**Background**

We map land and inspect power lines and pipelines with our own fleet. Our crews work from forest clearings, farm tracks and quarries, where there is no runway, and the areas are too large for a drone that hovers all day. We need a battery-powered fixed-wing survey drone that takes off and lands vertically. We fly, maintain and repair the machines ourselves.

**Goals**

- Stand, take off and land on a cleared patch 4.5 m square.
- Carry up to 8 kg, with a take-off mass of no more than 25 kg.
- Fly for 2.8 h with only the mapping camera on board.
- Cruise at about 80 km/h, with short dashes to 110 km/h.
- Be ready to fly within 15 minutes of leaving the van, without tools.
- Let our workshop exchange whatever wears or gets knocked, with hand tools and without cutting into the structure.

**Constraints**

- Volume: 150 aircraft a year.
- Cost: a middle-priced professional machine. Repair cost counts as much as purchase price.
- Transport: no packed piece longer than 1.8 m.
- Landing: fully laden on rough ground, sinking at 1 m/s.
- Ground clearance: at least 200 mm under the belly when standing, for stubble and stones.
- Safety: the person who arms the drives must be able to do so at least 0.8 m from any propeller blade.
- Environment: -40 to 60 °C, outdoors, with showers.
- Camera: it looks straight down from inside the aircraft. Its body is 70 x 70 x 56 mm, with a lens 58 mm across and 50 mm long below it. It weighs 330 g, is held by four M4 threads on a 50 mm square, and takes 12 to 55 V.

# The design

Positions are in mm: x from the centre line, y forward from the middle of the four lift rotors, z from the plane where the body shells part.

**What the brief asks of the airframe**

1. *Hover.* 25 kg on four rotors is 61 N each. On 568 mm discs the ideal power is 0.61 kW each, or 2.4 kW in all. With losses I expect 4.4 kW, or 100 A at 44.4 V.
2. *Flight.* At 110 km/h the dynamic pressure is 572 Pa. A wing of about 1.0 m² stalls there at a lift coefficient near 1.3, so it can't pull more than about 740 N, or 3 g.
3. *Landing.* I estimate 730 N on a main foot and 400 N on the tail foot at 1 m/s, still to be tested.

**Getting off the ground and then flying far**

4. *Separate lift and cruise drives.* A pure multicopter would empty 1,332 Wh in 1,332 / 4,400 = 0.3 h. Tilting rotors would save motors, but a propeller that hovers well has too little pitch: 203 mm at 5,200 rpm advances 17.6 m/s, and cruise needs 22. So four fixed rotors lift, then stop along their booms, and a pusher with 305 mm of pitch drives. Stopping them there takes speed controllers that park the blades, which the model doesn't have yet. The price is dead weight and drag in cruise.
5. *Rotor places.* They stand 920 apart across and 980 lengthwise. The rear discs just reach the wing's trailing edge in plan, and turn about 20 above it.
6. *V-tail.* Two plug-in panels at 39° replace three, which saves a field joint. The pusher behind them leaves the nose to the batteries.

**A wing of tubes, foam and thin sheet**

7. *Skins.* Laminated carbon sandwich would be lighter, but needs lay-up by hand for every skin. At 150 aircraft a year I form ASA sheet, which is quick to make and cheap to replace. It costs mass, as the check shows.
8. *Cores.* A flat 0.7 sheet with 100 of free width buckles at about 0.02% compression, and heat alone presses it by 0.3% against the carbon spar. Fluted foam therefore backs the wing and tail skins.
9. *Spar.* A 20 x 18 carbon tube. Just outboard of the joiner's socket it carries 196 N x 0.48 m = 94 N m, or 350 MPa if the skins help nothing. The 25 x 21 joiner at the wing joint carries 260 N x 0.62 m = 161 N m, or 210 MPa. Inside the body, plywood frames on both sides of the sleeve share its bending.

**Drives and control surfaces**

| Axis | Needs | Has |
|---|---|---|
| Lift rotor | 1.7 N m in hover; 2.7 at 1.6 times the thrust | 2 N m, 3.2 peak |
| Pusher | 470 W at about 4,400 rpm: 1.0 N m at 20 kg, at 25 kg to be tested; up to 1.8 in a dash | 1.2 N m, 3 peak |
| Aileron | full dynamic pressure on the flap: 0.6 N m | 1 N m, 2 peak |
| Ruddervator | likewise, 0.25 N m | 1 N m, 2 peak |

10. *Direct drive.* The motors are outrunners on two ball bearings, with no gears to wear.
11. *Booms.* 30 x 28 carbon tube. At 98 N of thrust the weakest section is the slot for the power plug, at about 110 MPa.
12. *Pods.* Milled aluminium with a 3 mm roof under the motor. The speed controller sits on the removable cover.
13. *Servos.* Servo arm and horn are both 22 long, so surface and servo turn alike. Each surface turns on a 3 mm carbon rod that can be drawn out at the root.

**Joints that hands can close**

14. Each wing slides 290 over its joiner, and a sprung plate drops into a grooved pin; a button under the stub frees it. Booms, tail panels, payload and hatches use knurled screws. Boom screws stand 27.5 and 31.5 from the boom's axis, so a boom fits only its own side and the rotors' directions can't be swapped.
15. Power and servo leads meet in keyed blind-mate plugs.

**Legs that act as springs**

16. Straight carbon tubes, 20 x 17, splay 35° and bend instead of needing dampers. An inner tube stiffens the socket end. Where it stops, 730 N x 0.241 m = 176 N m gives 470 MPa.
17. A 10 mm glass-fibre rod ends the tail strut: 400 N x 0.098 m = 39 N m, or 400 MPa. The pusher's blades clear the ground by 465 - 305 = 160 when upright, less than the 200 asked for under the belly because of stubble and stones, so they must be parked level for landing.

**Balance and electricity**

18. Two 2.6 kg packs stand in the nose against the tail's weight. With only the camera, two steel weights of 0.22 kg each are still needed for an estimated static margin of 5%. From 3 kg of payload they come off.
19. The packs are in series, so losing one ends powered flight and can drop 25 kg on someone. The same cells must form two 44.4 V packs in parallel, isolated from each other's faults: one alone gives 180 A for 10 s, against 100 A in hover, and how long it holds that is to be tested. On one pack the autopilot must hold the drives to 180 A in all for up to 10 s, and then to what the pack can hold for longer, which tests must show, or they could trip it too. The pusher gives way first, and for those 10 s the rotors keep at most (180 / 100)^(2/3) = 1.48 times the thrust of hover at 25 kg, and less as the pack's voltage sags. For this the packs must report a loss to the autopilot, and whether the limit acts in time is to be tested. The drives are limited to 4 x 75 + 55 = 355 A, against 360 A from the packs for 10 s.
20. Copper bars feed the booms and pusher. Drive leads run through the stub cores and booms, with open coils that let the pod covers come down. The pusher's three wires run along the tail cone. Two separately fused feeds supply the autopilot, but both hang on the main switch's single 5 A outlet, and its loss would bring the aircraft down. Each of the parallel packs must supply one feed.

**Making 150 a year**

- *Vacuum-formed and routed ASA:* two body shells, three hatches, eight wing and tail skins. Their lengthwise rims lie in flat planes, so each lifts off its tool and trims simply.
- *Laser-cut birch plywood, varnished:* frames, ribs, decks and seam rails, with slots that locate the body's frames, longerons and rails on each other.
- *Routed foam:* wing, stub and tail cores, with grooves open below.
- *Printed ASA:* tips, control surfaces, servo trays and keepers; no tooling at this volume.
- *Milled or turned aluminium:* pods, saddles, hardpoints, sockets and the tail block, where screws and pins load small areas.
- *Bought:* carbon tubes, motors, propellers, controllers, servos, packs, avionics, camera and plugs.

**Assembly and service**

1. Slot and bond frames, longerons, spar sleeve, stub parts and tail block.
2. Bond this skeleton into the lower shell, lay the harness, and close with the upper shell.
3. Thread the ribs on each spar, with two yokes in each wing, set the cores between the ribs, and close the wing and tail skins round them.
4. Fit plugs, lights, control surfaces and servos from outside, so that they come out the same way.
5. Fit legs, boards, pusher and booms.
6. In the field: booms, wings, tail, payload, packs, hatches. The propellers stay on, since their screws need a key. They are turned across the booms for fitting, because a rear blade that lies along its boom could catch the wing's trailing edge.

**Check against the brief**

- Patch of 4.5 m: met when standing, with 3.80 m of span and 1.83 m of length with blades parked; keeping within it in take-off and landing is to be tested.
- 8 kg within 25 kg: **missed.** The airframe should weigh 17 kg and comes to about 19.5. Payload is 5.5 kg at 25 kg; 8 kg makes 27.5 kg, which takes about 1.9 N m from each lift drive, too close to the rated 2 for an estimate and so to be tested. Sandwich skins must replace the ASA, in glass fibre on the body, since carbon would screen the radio and satellite aerials inside. The ASA skins weigh only about 3 kg, 2.8 m² at 1 mm on average, so frames and fittings must get lighter too. Whether all this saves 2.5 kg plus what larger, heated packs add, and at what price, has to be worked out.
- 2.8 h: **missed in use.** 1,332 Wh / 470 W = 2.8 h leaves nothing for hover. At the 20 kg of this flight, hover takes about 4.4 x 0.8^1.5 = 3.1 kW, so two minutes of it cost 105 Wh and leave 2.6 h, without reserve. At this mass the packs must hold 2.8 x 470 + 105 = 1,421 Wh plus a reserve and their heater's draw, which adds weight. The present packs fill the nose, so it must grow too.
- 80 km/h cruise: to be tested; it needs a lift coefficient of about 0.8 at 25 kg. 110 km/h: to be tested, and only for short dashes, above the pusher's rated torque.
- 15 minutes: to be tested. No tools: met with the propellers left on.
- Packed length: met; the body is 1.63 m with its probe, a boom with parked propellers 1.55 m.
- Landing at 1 m/s: to be tested.
- Belly clearance: met, 272 mm.
- Arming: met; the switch under the right wing's tip is about 950 mm from the nearest blade.
- -40 to 60 °C: **missed** at -40 °C, where lithium-ion cells lose most of their power and the packs have no heater. They need one, its draw to be worked out; the rest is to be tested.
- Showers: to be tested. The top hatches have sponge seals and the belly a drain, but the motors are open.
- Camera: mounting and supply met; full packs give 12 x 4.2 = 50.4 V of the 55 allowed, and it hangs on its four M4 screws, with its lens about 27 mm above a window. Whether that window, 50 mm across, leaves the corners of the picture clear is to be tested.
- Exchange with hand tools: met for motors, propellers, controllers, servos, control surfaces, legs and lights. **Missed** for tips and skins, which are bonded: a broken tip or a holed skin means a new wing or tail panel, and a holed body shell a new body. The tips must be screwed on, and what their screws hold in has to be worked out, since the ribs there are only 3 mm plywood; may a holed skin cost the buyer a panel or body? **Missed** too for the pitot probe, which is bonded into its frame, and for each boom's pods and power plug, which are bonded to the tube; these need clamps or screws alone, still to be worked out.
- 150 a year: not shown; the hours for forming, printing and bonding have to be worked out.
- Price: not costed; purchase and repair both have to be before release.

**Open points**

The model that follows lacks these changes:
- needed before its release: parallel, heated and larger packs that report a loss, in a larger nose, a current limit for one pack, a separate autopilot feed from each pack, controllers that park the blades, lighter skins, frames and fittings, screwed tips, a removable probe, pods and boom plugs, the buyer's answer on skins
- can come later: none

design.py (build123d, millimetres) builds the pieces and their assembly, and ends with product, the parts list, where each made piece names the folder of its shop programs. Its other words: bodies: what moves as one, the first standing still; joins: how the copies of a body hold; joints: a tree, each at 0 in the pose drawn; stops: copies that meet at the end of a range; loops: pins that close a linkage; springs: their two ends; cables: drawn only; order: each copy with the way it comes from, and how far; show: about six seconds of the product at work; yearly: how many are made in a year; spec: the ratings, loads, sizes and flows of such a product; drives: what moves each axis; tools: tool points with their payload; balances: it walks, flies, swims or balances. Part 1 of 5:

FILE: design.py
import functools
import math

from build123d import *


# ---------------------------------------------------------------- main sizes
# x toward the right wing tip, y toward the nose. Heights in the body count from its chord plane, where the shells part.
HALF_SPAN = 1900
CHORD_PLANE = 465  # above the floor, which puts the tail tips at 800
NOSE, CONE_START, CONE_END, CONE_R = 492, -380, -945, 41
ROOT_X, WING_TE = 500, -206  # wing joint; straight trailing edge
DIHEDRAL, TAIL_ANGLE = 2.7, 39  # the wing's incidence is drawn as camber, so that each skin has a flat rim
BOOM_X, ROTOR_Y, BOOM_Z = 460, 490, -32
SHELL_WALL = {1: 1.2, -1: 1.6}
HATCH_WALL, SKIN_WALL, TAIL_WALL, TIP_WALL = 0.9, 0.7, 0.73, 1.2  # wing and tail skins are bonded all over to foam cores
BLUNT = 0.8  # each skin's thickness at a trailing edge
RIM = 0.09  # each skin's rim stands this far off the parting plane: half the glue line
BOND, TAIL_BOND = 0.15, 0.19  # glue line between a skin and what lies in it
HATCH_Z, HATCH_SEAM = 60, -150  # the top hatches part from the shell at this height, and from each other at this y
BELLY_Z, HATCH_END = -115, {1: -488, -1: -248}  # the belly hatch parts at this height; the rear and the belly hatch end at these y

# The fuselage: y, half width, top, bottom, fullness, flare above, flare below (0.5 is a round side, more runs out into the wing).
FUSELAGE = [
    (NOSE, 0, 0, 0, 2.0, 0.5, 0.5),
    (478, 23, 19, 25, 2.0, 0.5, 0.5),
    (440, 52, 45, 58, 2.1, 0.5, 0.5),
    (385, 87, 75, 100, 2.3, 0.55, 0.55),
    (310, 136, 108, 144, 2.7, 0.7, 0.65),
    (230, 191, 129, 175, 3.0, 1.05, 1.0),
    (130, 280, 142, 193, 3.1, 2.5, 2.3),
    (0, 340, 142, 192, 2.9, 4.2, 4.0),
    (-130, 305, 125, 164, 2.6, 3.8, 3.8),
    (-250, 195, 99, 122, 2.4, 1.9, 2.0),
    (-350, 112, 81, 88, 2.2, 1.1, 1.1),
    (-460, 73, 67, 64, 2.1, 0.7, 0.7),
    (-600, 51, 50, 48, 2.0, 0.5, 0.5),
    (-740, CONE_R, CONE_R, CONE_R, 2.0, 0.5, 0.5),
    (-860, CONE_R, CONE_R, CONE_R, 2.0, 0.5, 0.5),
    (CONE_END, CONE_R, CONE_R, CONE_R, 2.0, 0.5, 0.5),
]
# Ahead of the tail cone the shells are lofted through lengthwise sections: y at the front, y at the rear, and x at both where they lie on the wing stub.
RUN_OUT = (-420, -520)  # that loft closes here, behind the start of the cone, where it is cut off
FAN = [
    (NOSE, RUN_OUT[1], None, None),
    (483, -511, None, None),
    (456, -487, None, None),
    (416, -453, None, None),
    (372, -415, None, None),
    (328, -375, None, None),
    (284, -337, None, None),
    (240, -304, None, 145),
    (195, -275, 226, 184),
    (152, -249, 278, 240),
    (117, -227, 342, 314),
    (95, -211, 418, 402),
    (86, WING_TE, ROOT_X, ROOT_X),
]
BLUNTING = [(0.5, -1.5), (0.58, 1.5), (0.65, 4), (0.76, 2.5), (1, 2)]  # place along those sections' rear ends, and how far the feather edge there is cut back
RIDGE = (5, 34, 330, -140)  # on the front hatch: height, half width, from y, to y
CREASE = (4, 112, 14, 300, -150)  # its raised panel: height, half width, width of the step, from y, to y

# Outer wing: distance from the joint, y of the leading edge, y of the trailing edge, rise of the tip.
WING = [(0, 86, WING_TE, 0), (230, 86, WING_TE, 0), (460, 84, WING_TE, 0), (650, 77, WING_TE, 0), (840, 63, WING_TE, 0), (1010, 37, WING_TE, 0),
        (1155, -3, WING_TE, 0), (1250, -48, -207, 5), (1330, -101, -210, 17), (1378, -143, -212, 29), (1401, -178, -212, 36)]
PANEL = 1155  # the formed skins end here, and the upturned tip is bonded on
WING_UP, WING_DOWN = 0.088, 0.035  # depth of the section above and below its chord, as shares of the chord
AILERON = (515, 1108, -146)  # from, to, y of the hinge

# Tail panel: distance from the cone's axis, y of the leading edge, y of the trailing edge, share of the full thickness.
TAIL_ROOT, TAIL_TE, TAIL_DEPTH = 42.5, -939, 0.061
TAIL = [(TAIL_ROOT, -733, TAIL_TE, 1), (170, -754, TAIL_TE, 1), (300, -775, TAIL_TE, 1), (420, -795, TAIL_TE, 1), (465, -806, TAIL_TE, 1),
        (500, -828, TAIL_TE, 1), (519, -849, TAIL_TE, 0.75), (528, -874, TAIL_TE, 0.2)]
TAIL_PANEL = 500  # the formed skins end here, and the rounded tip is bonded on
END_GAP = 2  # at each end of a control surface, which is held at its middle and grows 1 each way at 60 C
RUDDER = (80, TAIL_PANEL - END_GAP, -893)  # from, to, y of the hinge
SEAM = 0.3  # gap at a hatch's rim
HATCHES = {"front": (1, 424, HATCH_SEAM + SEAM, 48), "rear": (1, HATCH_SEAM - SEAM, HATCH_END[1] + SEAM, 20), "belly": (-1, 374, HATCH_END[-1] + SEAM, 24)}  # side, from y, to y, points across

PLY, THICK_PLY = 3, 4  # birch, varnished
SEAM_RAIL, SEAM_RAIL_END, CONE_RING_Y = (9, 6), 100, -610  # rails inside the seam set both shells' rims in line and carry their bond: width, height; y at which the front ones end
PLAY = 0.1  # on each side of a slot or a glued edge
SLEEVE_D, SLEEVE_BORE, SPAR_Z = 28, 25.1, 7.6  # the carbon sleeve that carries the wings, at y = 0
JOINER_D, JOINER_BORE, JOINER_LEG = 25, 21, 290
PROBE_FRAME_Y, NOSE_FRAME_Y, GEAR_FRAME_Y, REAR_FRAME_Y, CONE_FRAME_Y = 432, 349, 208, -320, -425
SPAR_FRAME_Y = (SLEEVE_D + PLY) / 2 + PLAY
LONGERON_X, LONGERON_H, DECK_Z, DECK_HALF = 80, 24, -20, 86  # the decks lie on the longerons
DECK_TOP = DECK_Z + PLY
INLET_D, INLET_Y = 16, (412, 390)  # cooling air enters under the nose, and leaves through the pusher's motor
NOSE_VENT, DRAIN = (83, 20, 18), (70, 4)  # that air turns up through the nose frame (x, z, across); rain that it sheds leaves by the belly hatch (y, across)
FLOOR_Z, FLOOR_HALF, TAB, TAB_X = -81, 76, 30, 40  # battery floor
SHELF_Z, SHELF = 100, (70, 90)  # the autopilot's shelf, over the centre of mass
ANTENNA_Z, ANTENNA_SHELF = 46, (112, 58)  # on the rear frame, 240 or more from every supply wire
COAMING_TOP, GASKET, GASKET_SQUEEZE = HATCH_Z - 0.5, (6, 5), 2  # a coaming inside the shell's rim carries a sponge seal (width, height), whose outer edge the top hatches press down
SEAM_SEAL, SQUEEZE = (9, 6, 3), 1  # a sponge channel on the seam frame lies under both hatches' ends: width, height, depth over the frame's edge
BAY_HALF, BAY_TOP = 128, -50  # the load bay runs on under the spar
BOOM_RIB_X, RIB_REAR = BOOM_X - 38.5, -182
HATCH_PIN_Z, HATCH_PIN_X, FORMER_Y, FORMER_Z = 92, {"front": 35, "rear": 65}, (SEAM_SEAL[0] + PLY) / 2 + 0.5, 80
PIN_D = 4  # ISO 2338 dowels
BOW_Y, BOW_DEPTH, BOW_Z, BOW_TIP = {"rear": 0, "middle": 140, "front": 280}, 20, 66, 5  # three bows stiffen the front hatch; their ends stop above the seal
BOW_RELIEF = 4  # round the autopilot, under the rear bow

# Catches: side, y of the screw
CATCHES = {"front": (1, 378, NOSE_FRAME_Y + PLY / 2), "rear": (1, -455, CONE_FRAME_Y - THICK_PLY / 2),
           "belly_front": (-1, 184, GEAR_FRAME_Y - THICK_PLY / 2), "belly_rear": (-1, -126, HATCH_SEAM + PLY / 2), "belly_nose": (-1, 322, NOSE_FRAME_Y - PLY / 2)}
CATCH, CATCH_BOSS, CATCH_DEPTH = (44, 22, 2), 12, 5

# ---------------------------------------------------------------- wing and tail inside
WING_SPAR = (20, 18, -45, 5.3)  # across, bore, y, z
TAIL_SPAR = (12, 10, -800, 0)
SOCKET_LENGTH, LOCATOR = 295, (-126, 4.4)  # joiner socket; y and z of the wing's locating pin
PLUG_D, PLUG_NOSE, WING_PLUG, TAIL_PLUG_Y, TAIL_LOCATOR_Y = 12, (8, 11), (-81, 6), -840, -872
PLUG_FLAT, PLUG_FLOAT = 1.2, 0.4  # a flat clocks each plug and socket
PLUG_FLANGE, PLUG_SCREW, PLUG_PILOT, PLUG_PLATE = (25, 13, 2), 9.5, 1.7, (32, 18)  # each is screwed on from outside, through a window in its rib, to a plate behind that
LOCATOR_SLOT = 1.4  # a locating pin sets the incidence alone, and is free by this much along the chord
YOKE_T, YOKE_RIM, YOKE_EYE = 6, 2.5, 10  # two yokes box the joiner's socket to the spar
JOINT_GAP, HINGE_PLAY = 0.3, 0.5  # between the ribs at the wing joint; on each side of a surface's middle hinge
TAIL_SOCKET = TAIL_ROOT - JOINT_GAP  # the face of the tail's socket, from the cone's axis
HINGE_ROD, HINGE_BORE, SURFACE_WALL, SURFACE_CAP = 3, 3.3, 0.6, 0.9
ROD_WINDOW, ROD_PLAY = (12, 6.5), 0.3  # that rod runs on to the root rib; with the panel off, pliers draw it out through this window, and the surface comes away
TONGUE = 7  # the middle rib reaches through the web and carries that rod at half span
SURFACES = {"aileron": (*AILERON, 3.4, 8, WING_TE), "ruddervator": (*RUDDER, 0, 5.7, TAIL_TE)}  # from, to, hinge y, hinge z, nose radius, trailing edge
LENGTHS = {"aileron": 4, "ruddervator": 2}  # each is cemented from so many capped lengths, and its seams are filled
SURFACE_VENT = 4  # so much of a surface's hollow, along its trailing edge, runs on through caps and rib: it breathes and drains into the end gaps
THROW = {"aileron": 20, "ruddervator": 25}
SERVO, SERVO_SHAFT, SERVO_LUG, SERVO_PLUG = (30, 36, 15), 9, (8, 21.2), (2.6, 14, 8)  # case; shaft ahead of its middle; lug screws; its lead's keyed plug
LINK, ARM, ARM_X, LINK_X, LINK_TILT = 69, 22, 18, 23.5, 2.4  # pushrod and arm make a parallelogram with the horn, along the lower skin
TRAY, TRAY_HALF, TRAY_T, TRAY_SCREW_Y = (-26, 32), 27, 1.5, 21
HORN_AT = ARM_X - TRAY[0] - END_GAP + PLAY / 2  # from a surface's inner end; a rib inside it carries the horn there
RAIL, RAIL_T, RAIL_BOSS = 8, 4, 6  # two of them, bonded to ribs, carry each tray
WING_RIBS = {"socket": 1 + SOCKET_LENGTH - PLY / 2, "aileron": AILERON[0] - END_GAP - PLY / 2, "middle": sum(AILERON[:2]) / 2, "outer": AILERON[1] + END_GAP + PLY / 2, "tip": PANEL - PLY / 2}
TAIL_RIBS = {"root": TAIL_ROOT + THICK_PLY / 2, "hinge": RUDDER[0] - END_GAP - PLY / 2, "middle": sum(RUDDER[:2]) / 2, "tip": TAIL_PANEL - PLY / 2}
WING_RIBS["servo"], TAIL_RIBS["servo"] = (x + PLY + TRAY[1] - TRAY[0] + 2 * PLAY for x in (WING_RIBS["aileron"], TAIL_RIBS["hinge"]))
YOKE_X = (THICK_PLY + PLAY + YOKE_T / 2, WING_RIBS["socket"] - PLY / 2 - PLAY - YOKE_T / 2)
CORE_BOND, CORE_REAR, LEAD_GROOVE = 0.2, -182, (-90, -62, 14)  # glue line of the foam cores; rear edge of the inner ones; the leads' way in them: from y, to y, top
# The spar holds the skins back from growing: 60 C presses them by 0.3%. Each g presses the upper one by 0.1% more, 0.9% in all at 5.7 g, and on its roof of foam it bears 2%.
# The lower one spans the flutes, where it bears 0.45%: lift stretches it, and 1.5 g downward brings it to 0.4%.
FLUTE, FLUTE_WEB, FLUTE_ROOF, CORE_NOSE = 24, 4, 3, 16
SERVO_ROOMS = {"aileron": [(-131, -50, 10.5)], "ruddervator": [(-864, -798, 6.4), (-882, -850, 3.6)]}  # under that roof, for a servo and the loop of its lead: from y, to y, top
STUB_CORE_X, STUB_CORE_FRONT = 250, 70  # cores back the flat part of each wing stub, from this x to the boom rib
STUB_FLUTES = {"stub": [(-144, -122), (-118, -100), (-96, -66), (-62, -24)], "stub nose": [(22, 42), (46, 65)]}
TIP_PINS = [(-45, 4.5), (-125, 3.5)]
TIP_VENT, TIP_VENT_D = (-85, 4.5), 3  # the hollow wing tip breathes into the wing, through the window in the tip rib
LIGHT_X, LIGHT_D, LIGHT_PROUD, LIGHT_CASE = 1132, 10, 22, (-16, -32)  # its holder lies this far behind the leading edge, against the tip rib
LAMP_BASE = (7, 8)  # the lamp screws into it from outside: thread, length

# Wing latch: a sprung plate drops into the groove of a cone-nosed pin
LATCH_PIN, LATCH_GROOVE, LATCH_EYE, LATCH_T, LATCH_W, LATCH_LIFT, LATCH_SCREW = 8, 5, 9, 4, 15, 2, 15.5
LATCH_BORE = LATCH_PIN + 1  # the joiner alone locates the wing, and the pin floats
LATCH_TOP, LATCH_SHOULDER, LATCH_BUTTON, BUTTON_W = 5.2, -8.9, -18.5, 4.5  # from the pin's axis
LATCH_HOUSING = (38, -11.6, 14.2, 12)  # width, bottom, top, thickness
SPRING_D, SPRING_WIRE, SPRING_FITTED, SPRING_FREE = 3.6, 0.4, 7, 9.5

# Tail root: each pin goes into a block as far as its collar. A knurled screw passes right through it there, and goes tight on the far wall of the bore;
# it stands 11 proud if the panel isn't home, and takes 16 turns to free it
LINER_R, BLOCK_T, TAIL_PIN_END, TAIL_COLLAR, TAIL_BORE = 39.65, 16, 14, 15, 12.1
TAIL_LOCK_X, TAIL_EYE, TAIL_SCREW = 24, 4.6, 45
BLOCK_RIM, BLOCK_KEY, ARCH_WALL, ARCH_REAR, RAIL_NECK = 3, (16, 8), 4, -880, 35  # the arch keys into the block, stands on the seam rails, and stops at the end of their narrow part
ARCH_PAD = (33.5, 14)  # for the screws of each socket: from the axis, width
CONE_LEAD_Z, GROMMET_D, GROMMET_WALL, PHASES_D = -22, 14, 1.5, 9.7  # the pusher's three wires of 4 mm2 lie twisted in that diameter

# ---------------------------------------------------------------- booms and drives
BOOM_D, BOOM_BORE, BOOM_SEAT, BOOM_HALF = 30, 28, 30.2, 452
SADDLE_Y, SADDLE_D, SADDLE_W, SADDLE_TOP, EAR = (48, -106), 36, 12, -13, 6
SADDLE_SCREWS = (-27.5, 31.5)  # inboard and outboard of the boom: on the wrong side its screws miss their threads by 4, so the rotors' hands can't be swapped
HARDPOINT, HARDPOINT_Z, BOSS_D = (79, 12, 6), -2, 10
COLLAR_D, COLLAR_BORE, COLLAR_END = 35, 30.3, 140  # it guards the boom from the leading edge, and carries no load
BOOM_PLUG_Y, BOOM_PLUG, BOOM_PLUG_NOSE = -48, (34, 16), (29, 11)  # two contacts of 8 and four pins between them; one end is square, so that it mates one way
BOOM_PLUG_BACK, SOCKET_BACK = 8, 11  # the wires leave the back of both halves, and go in ahead of them: above the boom's axis, above the socket's flange
SOCKET_FLANGE, SOCKET_SCREW, SOCKET_PLATE = (52, 6), 22, (24, 3)  # the socket is screwed from outside to a plate under the rear hardpoint
SOCKET_BEVEL = 1.3  # at 45 degrees on both faces, for either side: that plate's front end is bonded to the sleeve by it
POD_D, POD_H, POD_WALL, POD_ROOF, NECK_D, NECK_ROOT, NECK_END, NECK_PIN = 72, 38, 1.5, 3, 34.5, 37, 81, 60
POD_SCREW_R, POD_BOSS, COVER_T, POD_WIRE = 32, 6, 1.5, 22
PHASE_D, PHASE_Z = 3.6, -15  # a lift motor's three wires run most of a turn round the pod, this far under its top; with the cover hanging 70 below, fingers reach their plugs
LIFT_MOTOR, PUSHER_MOTOR = (84, 33, 74, 10, 6), (80, 39, 70, 16, 8)  # bell, height, stator, stack, shaft
MOTOR_HOLES, MOTOR_FOOT, SLOTS, POLES, MOTOR_BEARING = 16, 5, 24, 28, (19, 6)  # radius of the four M4
LIFT_PROP, PUSHER_PROP = (284, 203, 30, 8, 6.1), (305, 305, 36, 18, 8.1)  # radius, pitch, hub, its height, bore
BLADE = [(0.02, 0.07, 0.3), (0.11, 0.078, 0.27), (0.24, 0.135, 0.13), (0.38, 0.168, 0.09), (0.55, 0.158, 0.08), (0.74, 0.125, 0.075), (0.89, 0.085, 0.075), (0.97, 0.055, 0.09), (1, 0.035, 0.11)]  # place and chord by the radius, thickness by the chord
PROP_SCREW, PROP_WASHER, PUSHER_ANGLE = 9, (28, 2), 2
DRIVE_PIN_L, DRIVE_HOLE = 16, (PIN_D + PLAY, 5)  # two dowels through the backplate carry the torque from the bell into the pusher's hub
RING_BORE, RING_L, RING_SCREW, MOUNT_T, MOUNT_SKIRT = 74, 20, 10, 3, 16
SPINNER_D, SPINNER_L, BACKPLATE, PUSHER_STUD, SPINNER_SEAT = 62, 70, (3, 8), 40, 61
ESC_D, ESC_H, PUSHER_ESC = 54, 16, (40, 80, 22)
# A fan blows into the fins of the pusher's controller: 1.5 K a watt, or 21 K at 14 W
FAN_S = 40  # side of the square frame
FAN_T = 10  # depth of the frame
FAN_P = 32  # pitch of the four screw holes
FAN_HOLE = 3.5  # screw hole
FAN_FL = 5  # thickness of each of the two flanges
FAN_BORE = 37.4  # air duct's inner diameter
FAN_HUB = 21  # rotor hub's diameter
FAN_BLADES = 7  # blades
FAN_ARMS = 3  # struts that hold the motor
FAN_ARM = 2  # depth of the struts
FAN_WIRE = 1.2  # lead's outer diameter

# ---------------------------------------------------------------- legs and probe
# A straight carbon tube, splayed so that it springs: landing fully laden at 1 m/s puts up to 730 N on the foot, and 195 N m into the socket. A second tube is bonded inside it there,
# and runs on past the mouth: 480 MPa of bending where it ends, and 34 MPa of lengthwise shear in the socket
LEG_D, LEG_BORE, LEG_TOP, LEG_SPLAY, LEG_EXIT = 20, 17, (101, -17), 35, 93
LEG_LINER = (16.9, 13, 110)  # across, bore, length
LEG_SOCKET, LEG_FLANGE, LEG_DEPTH, LEG_BOLT = (24, 68, 24), (46, 6, 50), 64, -40  # the flange: width, thickness, length from the mouth
LEG_SCREWS = [(x, y) for x in (-17.5, 17.5) for y in (-20, -54)]
BEAM_T, BEAM, BEAM_WINDOW = 3, [(125, -9), (158, -56), (119, -84), (100, -76)], (83, -64, -19.5)  # it ties both sockets together: corners of its right end; half width, bottom and top of its window
GUSSET_X, GUSSET_FRONT, GUSSET_REAR, GUSSET_TAB = 138, (-100, -4), (-64, -24), 16  # two gussets brace the gear frame to the spar: bottom and top of each end
BEAM_Y = GEAR_FRAME_Y + THICK_PLY / 2 + PLAY + BEAM_T / 2
LEG_Y = BEAM_Y + (BEAM_T + LEG_SOCKET[2]) / 2
FOOT_WALL = 3
LEG_L = (CHORD_PLANE + LEG_TOP[1] - LEG_D / 2 - FOOT_WALL) / math.cos(math.radians(LEG_SPLAY))
STRUT_D, STRUT_BORE, STRUT_TOP, STRUT_RAKE, STRUT_L, STRUT_SOCKET = 20, 17, (-441.5, -2), 25, 268, 46
STRUT_BLOCK, KEEL_REAR, KEEL_Z = 24, -474, (-46, -22, -2)  # two keels clasp the strut's socket: their lower edge, their top at the rear frame and at the cone frame
KEEL_X = (STRUT_BLOCK + THICK_PLY) / 2 + PLAY
STRUT_SEAT, STRUT_FLOOR, STRUT_EYE = 20.2, 5, (21.5, -34, 14)  # the socket's bore, its floor and a lightening hole
STRUT_INSERT = 20  # by this tapped insert the strut screws on to a stud in its socket
# That landing puts up to 400 N on the tail foot: 410 MPa in the skid, which bears 800, and 78 N m into the socket, or 2.5 MPa on its bond to the keels
SKID_D, SKID_IN = 10, 40  # a pale, springy rod of glass fibre carries the dark strut on to the floor
SKID_END = (CHORD_PLANE + STRUT_TOP[1] - SKID_D / 2 - FOOT_WALL) / math.cos(math.radians(STRUT_RAKE))
SKID_L = SKID_END - STRUT_L + SKID_IN
PROBE_D, PROBE_Z, PROBE_TIP, PROBE_L = 6, -8, 574, 150

# ---------------------------------------------------------------- equipment
# The packs stand one behind the other, as far forward as the nose allows, and the neutral point is at y = -16. With the camera alone, two trim weights bring the centre of mass
# to y = -1.5, wiring included: a static margin of 5% of the root chord. From 3 kg on the payload plate they are screwed off, and 8 kg there give y = 12 and 9.5%.
TRIM_D, TRIM_L, TRIM_AT, TRIM_BORE = 35, 30, (28, -18), 5.6
TEE_NUT, PRONG = (15, 1, 5.3, 5), (4.5, 7.2, 1, 2.8)  # a knurled screw holds each in a tee nut: flange, its thickness, barrel, its length; its four prongs: from r, to r, thickness, length
BATTERY, BATTERY_R, BATTERY_FRONT = (132, 75, 132), 11, 380  # six by six cells 21700, lying lengthwise
BATTERY_Y = [BATTERY_FRONT - BATTERY[1] / 2 - k * (BATTERY[1] + PLAY) for k in range(2)]
PLUS, MINUS = -1, 1  # the poles of a pack's plug, toward -x and +x
STRAP, STRAP_Y, BATTERY_STOP = (16, 1.2), -6, (60, 24)  # from a pack's middle
PACK_PLUG, PACK_PLUG_X, POLE = (34, 22, 16), 30, 8  # on its top; each wire of a pair lies this far from their middle
BOARD_T, BOARD_CORNER, STANDOFF = 1.6, 3, 10
POWER_BOARD, POWER_Y, SERVO_BOARD, SERVO_BOARD_Y, BOARD_HOLE = (140, 80), 62, (110, 90), -84, 5  # holes this far from the edges
BAR, BAR_Y, BAR_SCREW = (120, 14, 4), {"red": 27, "black": 5}, 55  # copper bus bars on the power board carry all the drives' current, at 6 A a mm2 at its peak
TERMINALS = {"left boom": -39, "packs": -13, "pusher": 13, "right boom": 39}  # M5, along each bar
LUG_PALM, LUG_REACH, LUG_H = (11, 1.5), 10, 16
POWER_PLUGS = {"supply": (-58, -12), "left feed": (-38, -32), "right feed": (-24, -32), "payload": (-7, -32), "autopilot": (28, -33),
               "main switch": (-8, -12), "left throttles": (12, -12), "right throttles": (30, -12), "pusher throttle": (48, -12)}
SERVO_PORTS = {"left feed": (-40, 38), "right feed": (6, 38), "right wing": (48, 6), "left wing": (-48, 6), "right tail": (-14, -38), "left tail": (-34, -38), "autopilot": (18, -38)}
AUTOPILOT, DAMPER, DAMPER_AT = (50, 84, 20), (14, 14, 6), (17, 33)
RADIO, RADIO_AT, PUSHER_ESC_AT = (30, 60, 12), (-70, 136), (38, 162)
MAIN_SWITCH, MAIN_SWITCH_AT, PAYLOAD_LEAD = (44, 60, 20), (-28, 150), (6, 190)
SWITCH_AT, SWITCH_D, SWITCH_GRIP = (1132, -100), 12, SKIN_WALL + 2 * BOND
SWITCH_L, SWITCH_NUT = 12, (22, 15, 5)  # it screws from outside into a nut that is bonded in the skin, and its plug follows it out: flange, boss, height
GNSS_D, GNSS_H, GNSS_X, AIRSPEED, AIRSPEED_Z = 50, 16, 28, (24, 18, 10), 24
PAYLOAD_POSTS, PAYLOAD_DROP, PAYLOAD_T = [(x, y) for x in (-66, 66) for y in (176, -32)], 35, 3
CAMERA, CAMERA_Y, CAMERA_SCREW, LENS, WINDOW_D = (70, 70, 56), 125, 25, (58, 50), 50
CAMERA_PLUGS, CAMERA_PLUG_Z = (20, 4, 10), -27  # on its front: supply, and trigger, exposure mark and serial line


# ---------------------------------------------------------------- lofting
def fair(rows, at):
    """The row whose first value is at, on curves through the rows that never overshoot them."""
    rows = sorted(rows)
    k = min(max(sum(r[0] <= at for r in rows) - 1, 0), len(rows) - 2)
    rate = lambda i, c: (rows[i + 1][c] - rows[i][c]) / (rows[i + 1][0] - rows[i][0])

    def slope(i, c):
        p, q = rate(max(i - 1, 0), c), rate(min(i, len(rows) - 2), c)
        return 2 * p * q / (p + q) if p * q > 0 else 0

    h = rows[k + 1][0] - rows[k][0]
    t = (at - rows[k][0]) / h
    return [(1 + 2 * t) * (1 - t) ** 2 * rows[k][c] + t * (1 - t) ** 2 * h * slope(k, c) + t * t * (3 - 2 * t) * rows[k + 1][c] + t * t * (t - 1) * h * slope(k + 1, c) for c in range(1, len(rows[0]))]


def spaced(u):
    """0 to 1, in the finest steps at the leading edge, where a section turns fastest."""
    return (1 - math.cos(2.8 * u)) / (1 - math.cos(2.8))


def step(value, start, end):
    """A smooth rise from 0 at start to 1 at end."""
    t = min(max((value - start) / (end - start), 0), 1)
    return t * t * (3 - 2 * t)


def halve(inside, low, high):
    """The place between low and high where inside() stops being true."""
    for _ in range(30):
        middle = (low + high) / 2
        low, high = (middle, high) if inside(middle) else (low, middle)
    return low


def aerofoil(t):
    """The NACA four-digit thickness at the share t of the chord, 1 at its deepest."""
    t = min(max(t, 0), 1)
    return max(10 * (0.2969 * t**0.5 - 0.126 * t - 0.3516 * t**2 + 0.2843 * t**3 - 0.1036 * t**4), 0)


def wing_depth(t, side):
    """The cambered wing section above (1) or below (-1) its chord, as a share of the chord."""
    return aerofoil(t) * (WING_UP if side > 0 else WING_DOWN * (1 + (1 - min(max(t, 0), 1)) ** 8))


STATIONS = [(math.sqrt(NOSE - r[0]), *r[1:]) for r in FUSELAGE]  # by the root of the distance, so that the nose comes out round


@functools.cache
def fuselage(y, closed=False):
    half, top, bottom, *rest = fair(STATIONS, math.sqrt(max(NOSE - y, 0)))
    share = math.sqrt(max(1 - max((RUN_OUT[0] - y) / (RUN_OUT[0] - RUN_OUT[1]), 0) ** 2, 0)) if closed else 1
    return half * share, top * share, bottom * share, *rest


FAN_ENDS = [(k, math.sqrt(NOSE - f), math.sqrt(r - RUN_OUT[1]), xf - fuselage(f)[0] if xf else 0, xr - fuselage(r)[0] if xr else 0) for k, (f, r, xf, xr) in enumerate(FAN)]


@functools.cache
def fan(s):
    """Front and rear end of the section s: 0 on the centre line, 1 and -1 at the wing joints."""
    front, rear, *stub = fair(FAN_ENDS, abs(s) * (len(FAN) - 1))
    return [(math.copysign(fuselage(y, True)[0] + more, s), y) for y, more in zip((NOSE - front**2, RUN_OUT[1] + rear**2), stub)]


def body_height(x, y, t, side, closed=False):
    """The fuselage's hump, blended into the wing section at the share t of its chord."""
    half, top, bottom, full, above, below = fuselage(y, closed)
    hump = max(1 - (abs(x) / half) ** full, 0) ** (above if side > 0 else below) if half > 1e-6 else 0
    wing = (WING[0][1] - WING_TE) * wing_depth(t, side) * step(y, CONE_START, WING_TE)
    wing *= 1 + (0.6 if side > 0 else 3) * min(t, 1) ** 16  # the stub's trailing edge closes bluntly
    return hump * (top if side > 0 else bottom) + (1 - hump) * wing


def cone_point(y, u, side):
    half, top, bottom, full, above, below = fuselage(y)
    rise = max(math.sin(math.pi * u), 0)
    return Vector(math.copysign(half * (1 - rise ** (1 / (above if side > 0 else below))) ** (1 / full), u - 0.5), y, side * rise * (top if side > 0 else bottom))


def body_point(s, u, side):
    (x0, y0), (x1, y1) = fan(s)
    t = spaced(u)
    x, y = x0 + (x1 - x0) * t, y0 + (y1 - y0) * t
    return Vector(x, y, side * body_height(x, y, t, side, True) if 0 < u < 1 else 0)


def depth(x, y, side):
    """How far the outside of the upper (1) or lower (-1) skin lies from the chord plane."""
    if y <= CONE_START:
        return body_height(x, y, 1, side)
    share = lambda s: (fan(s)[0][1] - y) / (fan(s)[0][1] - fan(s)[1][1])
    s = halve(lambda s: fan(s)[0][0] + (fan(s)[1][0] - fan(s)[0][0]) * share(s) < abs(x), 0, 1)
    return body_height(x, y, share(s), side) if 0 < share(s) < 1 else 0


@functools.cache
def half_width(y, z):
    """Half the width of the body at the height z."""
    return halve(lambda x: depth(x, y, 1 if z >= 0 else -1) > abs(z), 0, ROOT_X)


def hatch_depth(x, y, side):
    """As depth(), with the raised panel and the ridge of the front hatch."""
    ridge, ridge_half, ridge_front, ridge_rear = RIDGE
    panel, panel_half, panel_step, panel_front, panel_rear = CREASE
    z = depth(x, y, side)
    raised = ridge * step(abs(x), ridge_half, 0) * step(y, ridge_front, ridge_front - 120) * step(y, ridge_rear, ridge_rear + 120)
    raised += panel * step(abs(x), panel_half + panel_step / 2, panel_half - panel_step / 2) * step(y, panel_front, panel_front - 80) * step(y, panel_rear, panel_rear + 150)
    return z + raised * step(z, HATCH_Z + 5, HATCH_Z + 20) * (side > 0)


def hatch_point(y, u, side):
    """Across a hatch at y, from a little beyond its rim on one side to the other."""
    x = half_width(y, HATCH_Z - 20 if side > 0 else BELLY_Z + 20) * (2 * u - 1)
    return Vector(x, y, side * hatch_depth(x, y, side))


def wing_point(x, u, side):
    front, rear, rise = fair(WING, x)
    t = spaced(u)
    return Vector(x, front + (rear - front) * t, rise + side * ((front - rear) * wing_depth(t, side) + BLUNT * t))


def tail_point(x, u, side):
    front, rear, full = fair(TAIL, x)
    t = spaced(u)
    return Vector(x, front + (rear - front) * t, side * ((front - rear) * full * TAIL_DEPTH * aerofoil(t) + BLUNT * t))


def skin_row(point, s, side, inward, count=24, skirt=2):
    """Points of the section s, inward from the outside of a skin. Skirt more points at each end run on past the rim, as the sheet does on its tool."""

    def at(s, k):
        end = min(max(k, 0), count)
        rim = point(s, end / count, side)
        return rim + (rim - point(s, abs(end - 1) / count, side)) * abs(k - end) if k != end else rim

    return [at(s, k) - (at(s, k + 0.5) - at(s, k - 0.5)).cross(at(s + 0.001, k) - at(s - 0.001, k)).normalized() * side * inward for k in range(-skirt, count + skirt + 1)]


def curve(points):
    return Edge.make_spline(points, parameters=list(range(len(points))))


def band(outer, inner):
    """The section of a skin between two rows of points."""
    return Wire([curve(outer), Edge.make_line(outer[-1], inner[-1]), curve(inner[::-1]), Edge.make_line(inner[0], outer[0])])


def squared(row, axis, value):
    """A row laid flat into the plane where x (0), y (1) or z (2) has that value."""
    return [Vector(*(value if k == axis else v for k, v in enumerate(p))) for p in row]


def between(start, end, count):
    return [start + (end - start) * k / count for k in range(count + 1)]


def shell_rows(side, inward):
    rows = [skin_row(body_point, s + 0.2 * math.sin(math.pi * s), side, inward, 32) for s in between(-1, 1, 44)]
    return [squared(rows[0], 0, -ROOT_X), *rows[1:-1], squared(rows[-1], 0, ROOT_X)]


def cone_rows(side, inward):
    """The thicker lower half lies further out, so that the cone's bore is round; the step outside is filled"""
    more = 0.9 * (SHELL_WALL[side] - SHELL_WALL[1])
    blend = lambda y: step(y, CONE_START - 120, CONE_START)
    rows = [skin_row(cone_point, y, side, 0.1 + 0.9 * inward - more + (0.12 + 0.14 * inward + more) * blend(y), 16, 1) for y in between(CONE_START, CONE_END, 16)]
    return [squared(rows[0], 1, CONE_START), *rows[1:-1], squared(rows[-1], 1, CONE_END)]


def wing_rows(side, inward):
    rows = [skin_row(wing_point, x, side, inward) for x in between(0, PANEL, 10)]
    return [squared(rows[0], 0, 0), *rows[1:-1], squared(rows[-1], 0, PANEL)]


def tail_rows(side, inward):
    rows = [skin_row(tail_point, TAIL_ROOT + (TAIL_PANEL - TAIL_ROOT) * (s + 0.15 * math.sin(math.pi * s)), side, inward, 20, 3) for s in between(0, 1, 24)]
    return [squared(rows[0], 0, TAIL_ROOT), *rows[1:-1], squared(rows[-1], 0, TAIL_PANEL)]


def hatch_rows(side, inward, front, rear, count):
    rows = [skin_row(hatch_point, front + (rear - front) * (s - 0.11 * math.sin(2 * math.pi * s)), side, inward, count, 0) for s in between(0, 1, 22)]
    return [squared(rows[0], 1, front), *rows[1:-1], squared(rows[-1], 1, rear)]


@functools.cache
def lofted(rows, side, wall, *more):
    """A skin with its skirt: its outside, and the same wall further in."""
    return Solid.make_loft([band(outer, inner) for outer, inner in zip(rows(side, 0, *more), rows(side, wall, *more))])


def sliced(shape, axis, *limits):
    """What lies between two limits along x (0), y (1) or z (2)."""
    size, corner = zip(*((max(limits) - min(limits), min(limits)) if k == axis else (4000, -2000) for k in range(3)))
    return (shape & Solid.make_box(*size, Plane(corner))).solid()


def trailing_edge():
    """Seen from above: the cut that leaves a land on the right stub's trailing edge."""
    points = []
    for s in between(BLUNTING[0][0], 1, 12):
        rim, before = (Vector(*fan(at)[1]) for at in (s, s - 0.002))
        points.append(rim + Vector(0, 0, 1).cross(rim - before).normalized() * fair(BLUNTING, s)[0])
    return Edge.make_spline([*points, points[-1] + Vector(20, 0.8)])


@functools.cache
def shell(side):
    """The centre body with its wing stubs, and the tail cone."""
    centre = sliced(lofted(shell_rows, side, SHELL_WALL[side]), 1, CONE_START, NOSE - 0.3)
    opening = Solid.make_box(2 * ROOT_X, 2 * NOSE, 200, Plane((-ROOT_X, HATCH_END[side], HATCH_Z if side > 0 else BELLY_Z - 200)))
    half = sliced(sliced(centre.fuse(lofted(cone_rows, side, SHELL_WALL[side])), 0, 0, 2 * ROOT_X) - opening, 2, side * RIM, side * 200)
    cut = trailing_edge()
    behind = Face(Wire([cut, *Wire.make_polygon([cut @ 1, (ROOT_X + 20, CONE_START), (cut @ 0) + (30, -40), cut @ 0], close=False).edges()]))
    half = (half - Solid.extrude(Pos(0, 0, -20) * behind, (0, 0, 40))).solid()
    return half.fuse(half.mirror(Plane.YZ))


def whole_section(point, x, inward=0.0, end=1.0):
    """The closed section of a wing or tail at x, inward from its outside, as far back as the share end of its points."""
    upper, lower = (squared(skin_row(lambda s, u, side: point(s, u * end, side), x + inward, side, inward, 14, 0), 0, x) for side in (1, -1))
    return upper[:0:-1] + [(upper[0] + lower[0]) / 2] + lower[1:]


def closed(points):
    return Wire([Edge.make_spline(points), Edge.make_line(points[-1], points[0])])


def chord_share(point, x, y):
    return halve(lambda u: point(x, u, 1).Y > y, 0, 1)


def bonded(skin, near, across, thickness, gap=BOND):
    """Where the edge of a plate keeps its glue line to a skin, under the point near on its outside; across is square to the plate."""
    inside, outside = skin.faces()[2], near
    for _ in range(2):
        at = inside.location_at(near)
        normal = at.z_axis.direction * math.copysign(1, at.z_axis.direction.dot(at.position - outside))
        flat = normal - across * normal.dot(across)
        near += flat * ((gap + thickness / 2 * abs(normal.dot(across)) - (near - at.position).dot(normal)) / flat.length**2)
    return near


def between_skins(upper, lower):
    return Face(Wire([Edge.make_spline(upper), Edge.make_line(upper[-1], lower[-1]), Edge.make_spline(lower[::-1]), Edge.make_line(lower[0], upper[0])]))


def panel_wall(point):
    return SKIN_WALL if point is wing_point else TAIL_WALL


def panel_skin(point, side):
    return lofted(wing_rows if point is wing_point else tail_rows, side, panel_wall(point))


def rib_outline(point, x, rear, thickness=PLY):
    """What fits between the skins of a wing or tail panel at x, from the leading edge back to rear."""
    shares, bond = between(0, chord_share(point, x, rear), 26), BOND if point is wing_point else TAIL_BOND
    upper, lower = ([bonded(panel_skin(point, side), point(x, u, side), Vector(1, 0, 0), thickness, bond + 0.25 * step(u, 0.25, 0)) for u in shares[1:]] for side in (1, -1))
    points = [Vector(p.Y, p.Z) for p in upper[::-1] + lower if abs(p.Z) > 0.6]
    return Face(closed([Vector(rear, points[0].Y), *points[1:-1], Vector(rear, points[-1].Y)]))


def web_outline(point, y, start, end):
    """What fits between those skins along the span, at y."""
    edge = lambda x, side: bonded(panel_skin(point, side), point(x, chord_share(point, x, y), side), Vector(0, 1, 0), PLY, BOND if point is wing_point else TAIL_BOND)
    return between_skins(*([Vector(x, edge(x, side).Z) for x in between(start, end, 24)] for side in (1, -1)))


def frame_outline(y, thickness=PLY, reach=None, bond=BOND, loose=0.5):
    """The inside of the body at y, out to its sides or to reach. It stays clear of the hatches, of the top ones by loose."""
    halves = []
    for side in (1, -1):
        skin = lofted(shell_rows if y > CONE_START else cone_rows, side, SHELL_WALL[side])
        places = between(-reach, reach, 96) if reach else [half_width(y, side * 6) * math.sin(a) for a in between(-1.4, 1.4, 48)]
        outside = [Vector(x, y, side * depth(x, y, side)) for x in places]
        edge = [bonded(skin, p, Vector(0, 1, 0), thickness, bond + loose * step(p.Z, HATCH_Z - 15, HATCH_Z) + 0.5 * step(p.Z, BELLY_Z + 15, BELLY_Z)) for p in outside]
        halves.append([Vector(math.copysign(reach, p.X) if reach and k in (0, len(edge) - 1) else p.X, p.Z) for k, p in enumerate(edge)])
    return between_skins(*halves)


def stub_outline(place):
    """The inside of the wing stub, for a rib in that place."""
    plane, x = Plane(place), place.position.X
    nose = halve(lambda y: depth(x, y, -1) > 4.5, 0, 120)
    halves = []
    for side in (1, -1):
        outside = [Vector(x, y, side * depth(x, y, side)) for y in (nose + (RIB_REAR - nose) * spaced(u) for u in between(0.04, 1, 30))]
        outside = [p - plane.z_dir * (p - plane.origin).dot(plane.z_dir) for p in outside]
        edge = [plane.to_local_coords(bonded(lofted(shell_rows, side, SHELL_WALL[side]), p, plane.z_dir, THICK_PLY)) for p in outside]
        halves.append([Vector(p.X, p.Y) for p in edge])
    return between_skins(*halves)


@functools.cache
def inside_face(side, ahead):
    return lofted(shell_rows if ahead else cone_rows, side, SHELL_WALL[side]).faces()[2]


def wall_at(y, z, way=(1, 0, 0)):
    """Seen from above: where the inside of a shell lies, going that way from the centre line at y and the height z."""
    hits = inside_face(1 if z > 0 else -1, y > CONE_START).find_intersection_points(Axis((0, y, z), way))
    p = min((p for p, _ in hits if (p - Vector(0, y, z)).dot(Vector(way)) > 0), key=lambda p: (p - Vector(0, y, z)).length)
    return Vector(p.X, p.Y)


def inset(row, by):
    """A row that runs aft along the body's right side, moved toward the inside."""
    return [p + (row[min(k + 1, len(row) - 1)] - row[max(k - 1, 0)]).normalized().cross(Vector(0, 0, by)) for k, p in enumerate(row)]


def reach_of(row, y):
    """How far out such a row lies at y."""
    a, b = next((a, b) for a, b in zip(row, row[1:]) if a.Y >= y >= b.Y)
    return a.X + (b.X - a.X) * (y - a.Y) / (b.Y - a.Y)


@functools.cache
def seam_row(front, rear, sides=(1, -1)):
    """The outer edge of a seam rail that lies in the upper shell (1), the lower one (-1) or both."""
    places = [front + (rear - front) * math.sin(a) / math.sin(1.3) for a in between(0, 1.3, 36)]
    return inset([min((wall_at(y, side * SEAM_RAIL[1] / 2) for side in sides), key=lambda p: p.X) for y in places], BOND)


@functools.cache
def rim_row(z):
    """The right half of the top opening at the height z, from its front tip aft."""
    front, rear = wall_at(NOSE_FRAME_Y, z, (0, 1, 0)), wall_at(CONE_FRAME_Y, z, (0, -1, 0))
    return [front, *(wall_at((front.Y + rear.Y) / 2 + (front.Y - rear.Y) / 2 * math.cos(a), z) for a in between(0, math.pi, 44)[1:-1]), rear]


def all_round(row):
    """Such a half, with its mirror image."""
    row = [p for p in row if p.X > 3]
    return Face(Wire([Edge.make_spline([*row, *(Vector(-p.X, p.Y) for p in row[::-1])], periodic=True)]))


# ---------------------------------------------------------------- places
BELOW = (Align.CENTER, Align.CENTER, Align.MAX)
ABOVE = (Align.CENTER, Align.CENTER, Align.MIN)
ALONG_X, ALONG_Y, OVER = Plane.YZ.location, Rot(-90, 0, 0), Rot(180, 0, 0)
BODY = Pos(0, 0, CHORD_PLANE)
WING_ROOT = Pos(ROOT_X + 1.4, 0, 0) * Rot(0, -DIHEDRAL, 0)  # the right wing in the body
TAIL_AXES = Rot(0, -TAIL_ANGLE, 0)  # the right tail panel in the body
BOOM_RIB, STUB_RIB = Pos(BOOM_RIB_X, 0, 0) * ALONG_X, WING_ROOT * Pos(-JOINT_GAP - THICK_PLY / 2, 0, 0) * ALONG_X
LATCH = WING_ROOT * Pos(-JOINT_GAP - THICK_PLY, *WING_SPAR[2:]) * ALONG_X
LEG = Pos(LEG_TOP[0], LEG_Y, LEG_TOP[1]) * Rot(90, 0, 0) * Rot(0, 180, 0) * Rot(0, 0, -LEG_SPLAY)  # the leg runs along -y, and z points forward
STRUT = Pos(0, *STRUT_TOP) * Rot(-STRUT_RAKE, 0, 0)
RING_SCREWS = [Pos(0, CONE_END + RING_SCREW, 0) * Rot(0, a, 0) * Pos(0, 0, LINER_R) for a in (45, 135, 225, 315)]
TAIL_LOCK = Pos(TAIL_LOCK_X, TAIL_SPAR[2], math.sqrt((TAIL_BORE / 2) ** 2 - 2**2) - TAIL_SCREW) * OVER
BUTTON_AT = (LATCH * Pos(0, LATCH_BUTTON / 1.3, -LATCH_T / 2)).position


def on_skin(side, y):
    """On the body's centre line, z pointing out of the skin."""
    slope = math.degrees(math.atan(depth(0, y + 0.5, side) - depth(0, y - 0.5, side)))
    return Pos(0, y, side * depth(0, y, side)) * Rot(slope if side > 0 else 180 - slope, 0, 0)


def catch_place(name):
    return on_skin(*CATCHES[name][:2])


def under_wing(x, y):
    """On the wing's lower skin, z pointing out of it."""
    u = chord_share(wing_point, x, y)
    at = wing_point(x, u, -1)
    along = wing_point(x + 1, u, -1) - at
    return Plane(at, along, along.cross(wing_point(x, u + 0.001, -1) - at)).location


SWITCH = under_wing(*SWITCH_AT) * Pos(0, 0, BOND)


def hinge_place(surface):
    """On the hinge line, in the plane of the servo's middle."""
    start, _, y, z, *_ = SURFACES[surface]
    return Pos(start - END_GAP + PLAY - TRAY[0], y, z)


def servo_place(surface):
    return hinge_place(surface) * Rot(-LINK_TILT, 0, 0) * Pos(0, LINK - SERVO_SHAFT, 0)


def cove(surface):
    """y of the skins' edge ahead of a control surface, and of the web behind which its nose turns."""
    _, _, y, _, r, _ = SURFACES[surface]
    return y + 0.7 * r, y + r + 1.5 + PLY / 2


def flank(surface, side):
    """The angle by which a surface's upper (1) or lower (-1) flank falls from its nose to its trailing edge."""
    _, _, y, z, r, rear = SURFACES[surface]
    high = BLUNT - side * z
    return math.degrees(math.asin(r / math.hypot(y - rear, high)) - math.atan2(high, y - rear))


def corners(length, width):
    return [(x * (length / 2 - BOARD_HOLE), y * (width / 2 - BOARD_HOLE)) for x in (-1, 1) for y in (-1, 1)]


def ring(r, count, start=0):
    return [(r * math.cos(a), r * math.sin(a)) for a in (math.radians(start + 360 * k / count) for k in range(count))]


# ---------------------------------------------------------------- skins
def shell_holes(side):
    """The drilled holes of a shell: a place on the outside with z pointing out, and the diameter."""
    holes = [(p * Pos(0, 0, CONE_R - LINER_R), 6.5) for p in RING_SCREWS if side * p.position.Z > 0]
    if side > 0:
        right = [(TAIL_AXES * Pos(CONE_R, y, 0) * ALONG_X, d + 2) for y, d in ((TAIL_SPAR[2], TAIL_COLLAR), (TAIL_LOCATOR_Y, PIN_D))]
    else:
        under = lambda x, y: Pos(x, y, -depth(x, y, -1)) * OVER
        right = [(under(BOOM_X + x, y), BOSS_D + 0.8) for y in SADDLE_Y for x in SADDLE_SCREWS]
        right += [(under(BUTTON_AT.X, BUTTON_AT.Y), 6.8)]
        right += [(LEG * Pos(0, -LEG_EXIT, 0) * Rot(90, 0, 0), LEG_D + 2), (TAIL_AXES * TAIL_LOCK * Pos(0, 0, -5), 6)]
        holes += [(Pos(0, NOSE - 3, PROBE_Z) * ALONG_Y, PROBE_D + 0.3), (STRUT * Pos(0, 0, -68) * OVER, STRUT_D + 0.5)]
        holes += [(on_skin(-1, y), INLET_D) for y in INLET_Y]
    return holes + [(p, d) for place, d in right for p in (place, left(place))]


def left(place, flat="x"):
    """The place of a right-hand copy's twin, for a piece that is its own mirror image across its x, y or z."""
    plane = Plane(place)
    origin, x, z = (Vector(-v.X, v.Y, v.Z) for v in (plane.origin, plane.x_dir, plane.z_dir))
    return Plane(origin, -x if flat == "x" else x, -z if flat == "z" else z).location


def drilled_shell(side):
    with BuildPart() as part:
        add(shell(side))
        add([place * Solid.make_cylinder(d / 2, 20, Plane.XY.offset(-10)) for place, d in shell_holes(side)], mode=Mode.SUBTRACT)
    return part.part


def tail_openings():
    """Seen from above: for the tail's sockets, which come out along the panels."""
    inner, outer = ((TAIL_AXES * Pos(math.sqrt(r**2 - z**2), 0, z)).position.X for r, z in ((LINER_R, PLUG_FLANGE[1] / 2 + 0.4), (CONE_R, -PLUG_FLANGE[1] / 2 - 0.4)))
    return [Pos(0, TAIL_PLUG_Y) * window(way * inner, -PLUG_FLANGE[0] / 2 - 0.6, way * outer, PLUG_FLANGE[0] / 2 + 0.6, 3.1) for way in (1, -1)]


def make_upper_shell():
    blank = drilled_shell(1)
    with BuildPart() as part:
        add(blank)
        for opening in tail_openings():
            extrude(opening, amount=CONE_R, dir=(0, 0, 1), mode=Mode.SUBTRACT)
    return part.part

def socket_openings():
    """Seen from above: for the booms' sockets."""
    return [Pos(x, y) * window(-BOOM_PLUG[1] / 2 - 0.6, -SOCKET_FLANGE[0] / 2 - 0.6, BOOM_PLUG[1] / 2 + 0.6, SOCKET_FLANGE[0] / 2 + 0.6, 6) for x, y in pair(BOOM_X, BOOM_PLUG_Y)]


def make_lower_shell():
    blank = drilled_shell(-1)
    with BuildPart() as part:
        add(blank)
        for opening in socket_openings():
            extrude(opening, amount=20, dir=(0, 0, -1), mode=Mode.SUBTRACT)
    return part.part


def hatch(name):
    side, front, rear, count = HATCHES[name]
    with BuildPart() as part:
        add(sliced(lofted(hatch_rows, side, HATCH_WALL, front, rear, count), 2, (HATCH_Z if side > 0 else BELLY_Z) + side * SEAM, side * 250))
        with Locations(*(catch_place(catch) for catch in CATCHES if catch.startswith(name))):
            Cylinder(CATCH_BOSS / 2 + 0.3, 10, mode=Mode.SUBTRACT)
        if side < 0:
            with Locations((0, CAMERA_Y, -depth(0, CAMERA_Y, -1))):
                Cylinder(WINDOW_D / 2, 20, mode=Mode.SUBTRACT)
            with Locations(on_skin(-1, DRAIN[0])):
                Cylinder(DRAIN[1] / 2, 10, mode=Mode.SUBTRACT)
    return part.part


def make_front_hatch():
    return hatch("front")


def make_rear_hatch():
    return hatch("rear")


def make_belly_hatch():
    return hatch("belly")


def skin_openings(surface, side):
    """Seen from above: the notch for the control surface, and the servo's opening in the lower skin."""
    start, end, *_, rear = SURFACES[surface]
    end += END_GAP - 0.2 if surface == "aileron" else 12
    start, front, servo = start - END_GAP + 0.2, cove(surface)[0], (servo_place(surface) * Pos(sum(TRAY) / 2, 0, -SERVO[2] / 2)).position
    with BuildSketch() as sketch:
        with Locations(((start + end) / 2, (front + rear - 12) / 2)):
            RectangleRounded(end - start, front - rear + 12, 1.5)
        if side < 0:
            with Locations((servo.X, servo.Y)):
                RectangleRounded(TRAY[1] - TRAY[0] + 0.8, 2 * TRAY_HALF + 1, 3)
    return sketch.sketch


LIGHT = Pos(LIGHT_X, fair(WING, LIGHT_X)[0], 1) * ALONG_Y


@functools.cache
def skin(surface, side):
    blank = panel_skin(wing_point if surface == "aileron" else tail_point, side)
    openings = skin_openings(surface, side)
    with BuildPart() as part:
        add(sliced(sliced(blank, 2, side * RIM, side * 50), 1, SURFACES[surface][-1], NOSE))
        extrude(openings, amount=40, both=True, mode=Mode.SUBTRACT)
        if surface == "aileron":
            with Locations(LIGHT):
                Cylinder(LIGHT_D / 2 + PLAY, 40, mode=Mode.SUBTRACT)
    return part.part


def other_hand(shape):
    with BuildPart() as part:
        add(shape)
        mirror(about=Plane.YZ, mode=Mode.REPLACE)
    return part.part


def make_right_upper_wing_skin():
    return skin("aileron", 1)


def make_right_lower_wing_skin():
    blank = skin("aileron", -1)
    with BuildPart() as part:
        add(blank)
        with Locations(SWITCH):
            Cylinder(SWITCH_D / 2 + PLAY, 6, mode=Mode.SUBTRACT)
    return part.part


def make_left_upper_wing_skin():
    return other_hand(skin("aileron", 1))


def make_left_lower_wing_skin():
    return other_hand(skin("aileron", -1))


def make_right_upper_tail_skin():
    return skin("ruddervator", 1)


def make_right_lower_tail_skin():
    return skin("ruddervator", -1)


def make_left_upper_tail_skin():
    return other_hand(skin("ruddervator", 1))


def make_left_lower_tail_skin():
    return other_hand(skin("ruddervator", -1))


@functools.cache
def make_right_wing_tip():
    root, end = PANEL + PLAY, WING[-1][0]
    ease = [math.sin(1.2 * s) / math.sin(1.2) for s in between(0, 1, 10)]
    hollow = [whole_section(wing_point, root + 3 + (end - root - 45) * s, TIP_WALL, 0.76) for s in ease]
    for k, share in ((-2, 0.65), (-1, 0.06)):  # the hollow closes like a roof
        hollow[k] = [(p + q) / 2 + (p - q) / 2 * share for p, q in zip(hollow[k], hollow[k][::-1])]
    with BuildPart() as part:
        add(Solid.make_loft([Wire([curve(row := whole_section(wing_point, root + (end - root) * s)), Edge.make_line(row[-1], row[0])]) for s in ease]))
        add(Solid.make_loft([Wire([curve(row), Edge.make_line(row[-1], row[0])]) for row in hollow]), mode=Mode.SUBTRACT)
        with BuildSketch(Plane.YZ.offset(root)):
            with Locations(*TIP_PINS):
                Circle(PIN_D / 2 + PLAY)
            with Locations(TIP_VENT):
                Circle(TIP_VENT_D / 2)
        extrude(amount=3, mode=Mode.SUBTRACT)
    return part.part


def make_left_wing_tip():
    return other_hand(make_right_wing_tip())


def make_tail_tip():
    root, end = TAIL_PANEL + PLAY, TAIL[-1][0]
    with BuildPart() as part:
        add(Solid.make_loft([Wire([curve(row := whole_section(tail_point, root + (end - root) * math.sin(a))), Edge.make_line(row[-1], row[0])]) for a in between(0, math.pi / 2 - 0.3, 6)]))
        with BuildSketch(Plane.YZ.offset(root)):
            with Locations((RUDDER[2], 0)):
                Circle(HINGE_ROD / 2 + PLAY)
        extrude(amount=9, mode=Mode.SUBTRACT)
    return part.part


def surface_section(surface, inset=0.0):
    """About its hinge: a round nose and two flat flanks."""
    _, _, y, z, r, rear = SURFACES[surface]
    angle, end = math.radians(flank(surface, 1) + flank(surface, -1)) / 2, -math.hypot(y - rear, z) + 10 * inset
    top = Vector(-math.sin(angle), math.cos(angle)) * (r - inset)
    tip = top.Y + (end - top.X) * math.tan(angle)
    bottom = Vector(top.X, -top.Y)
    return Face(Wire([Edge.make_three_point_arc(bottom, (r - inset, 0), top), *Wire.make_polygon([top, (end, tip), (end, -tip), bottom], close=False).edges()]))


NOTCH_DEPTH, NOTCH_FLOOR = PLY / 2 + HINGE_PLAY, -TONGUE / 2 - 0.7  # half the room for the middle hinge


def surface_length(surface):
    return (SURFACES[surface][1] - SURFACES[surface][0]) / LENGTHS[surface]


def control_surface(surface, notched, ribbed):
    """One capped length, from z = 0 up; a web carries the bore."""
    length, r, outside, inside = surface_length(surface) - PLAY, SURFACES[surface][4], surface_section(surface), surface_section(surface, SURFACE_WALL)
    with BuildPart() as part:
        extrude(outside, amount=length, dir=(0, 0, 1))
        with BuildSketch(Plane.XY.offset(SURFACE_CAP)):
            add(inside)
            Rectangle(SURFACE_WALL, 2 * r, mode=Mode.SUBTRACT)
            Circle(HINGE_BORE / 2 + SURFACE_WALL, mode=Mode.SUBTRACT)
        extrude(amount=length - 2 * SURFACE_CAP - NOTCH_DEPTH * notched, dir=(0, 0, 1), mode=Mode.SUBTRACT)
        if ribbed:
            extrude(Pos(0, 0, HORN_AT) * outside, amount=SURFACE_CAP / 2, both=True)
        with BuildSketch():
            add(inside)
            split(bisect_by=Plane.YZ.offset(inside.bounding_box().min.X + SURFACE_VENT), keep=Keep.BOTTOM)
        extrude(amount=length, dir=(0, 0, 1), mode=Mode.SUBTRACT)
        Cylinder(HINGE_BORE / 2, length, align=ABOVE, mode=Mode.SUBTRACT)
        if notched:
            with Locations((NOTCH_FLOOR, 0, length - NOTCH_DEPTH)):
                Box(30, 30, NOTCH_DEPTH, align=(Align.MIN, Align.CENTER, Align.MIN), mode=Mode.SUBTRACT)
    return part.part


def make_aileron():
    return control_surface("aileron", notched=True, ribbed=False)


def make_aileron_end():
    return control_surface("aileron", notched=False, ribbed=True)


def make_ruddervator():
    return control_surface("ruddervator", notched=True, ribbed=True)


# ---------------------------------------------------------------- fluted cores of rigid foam; they back skins and seams, and space the ribs
def bay(ribs, inner, outer):
    return ribs[inner] + PLY / 2 + PLAY, ribs[outer] - PLY / 2 - PLAY


def groove(d, y, z):
    return y - d / 2 - PLAY, y + d / 2 + PLAY, z + d / 2 + PLAY


WING_WEB_FRONT, TAIL_WEB_FRONT = (cove(surface)[1] + PLY / 2 + PLAY for surface in SURFACES)
WING_GROOVES = [groove(WING_SPAR[0], *WING_SPAR[2:]), LEAD_GROOVE]
ROD_GROOVE = (AILERON[2] - 8.1, AILERON[2] + 8.1, SURFACES["aileron"][3] + HINGE_ROD / 2 + ROD_PLAY)  # its round crown guides the hinge rod
TAIL_SPAR_GROOVE = groove(TAIL_SPAR[0], *TAIL_SPAR[2:])
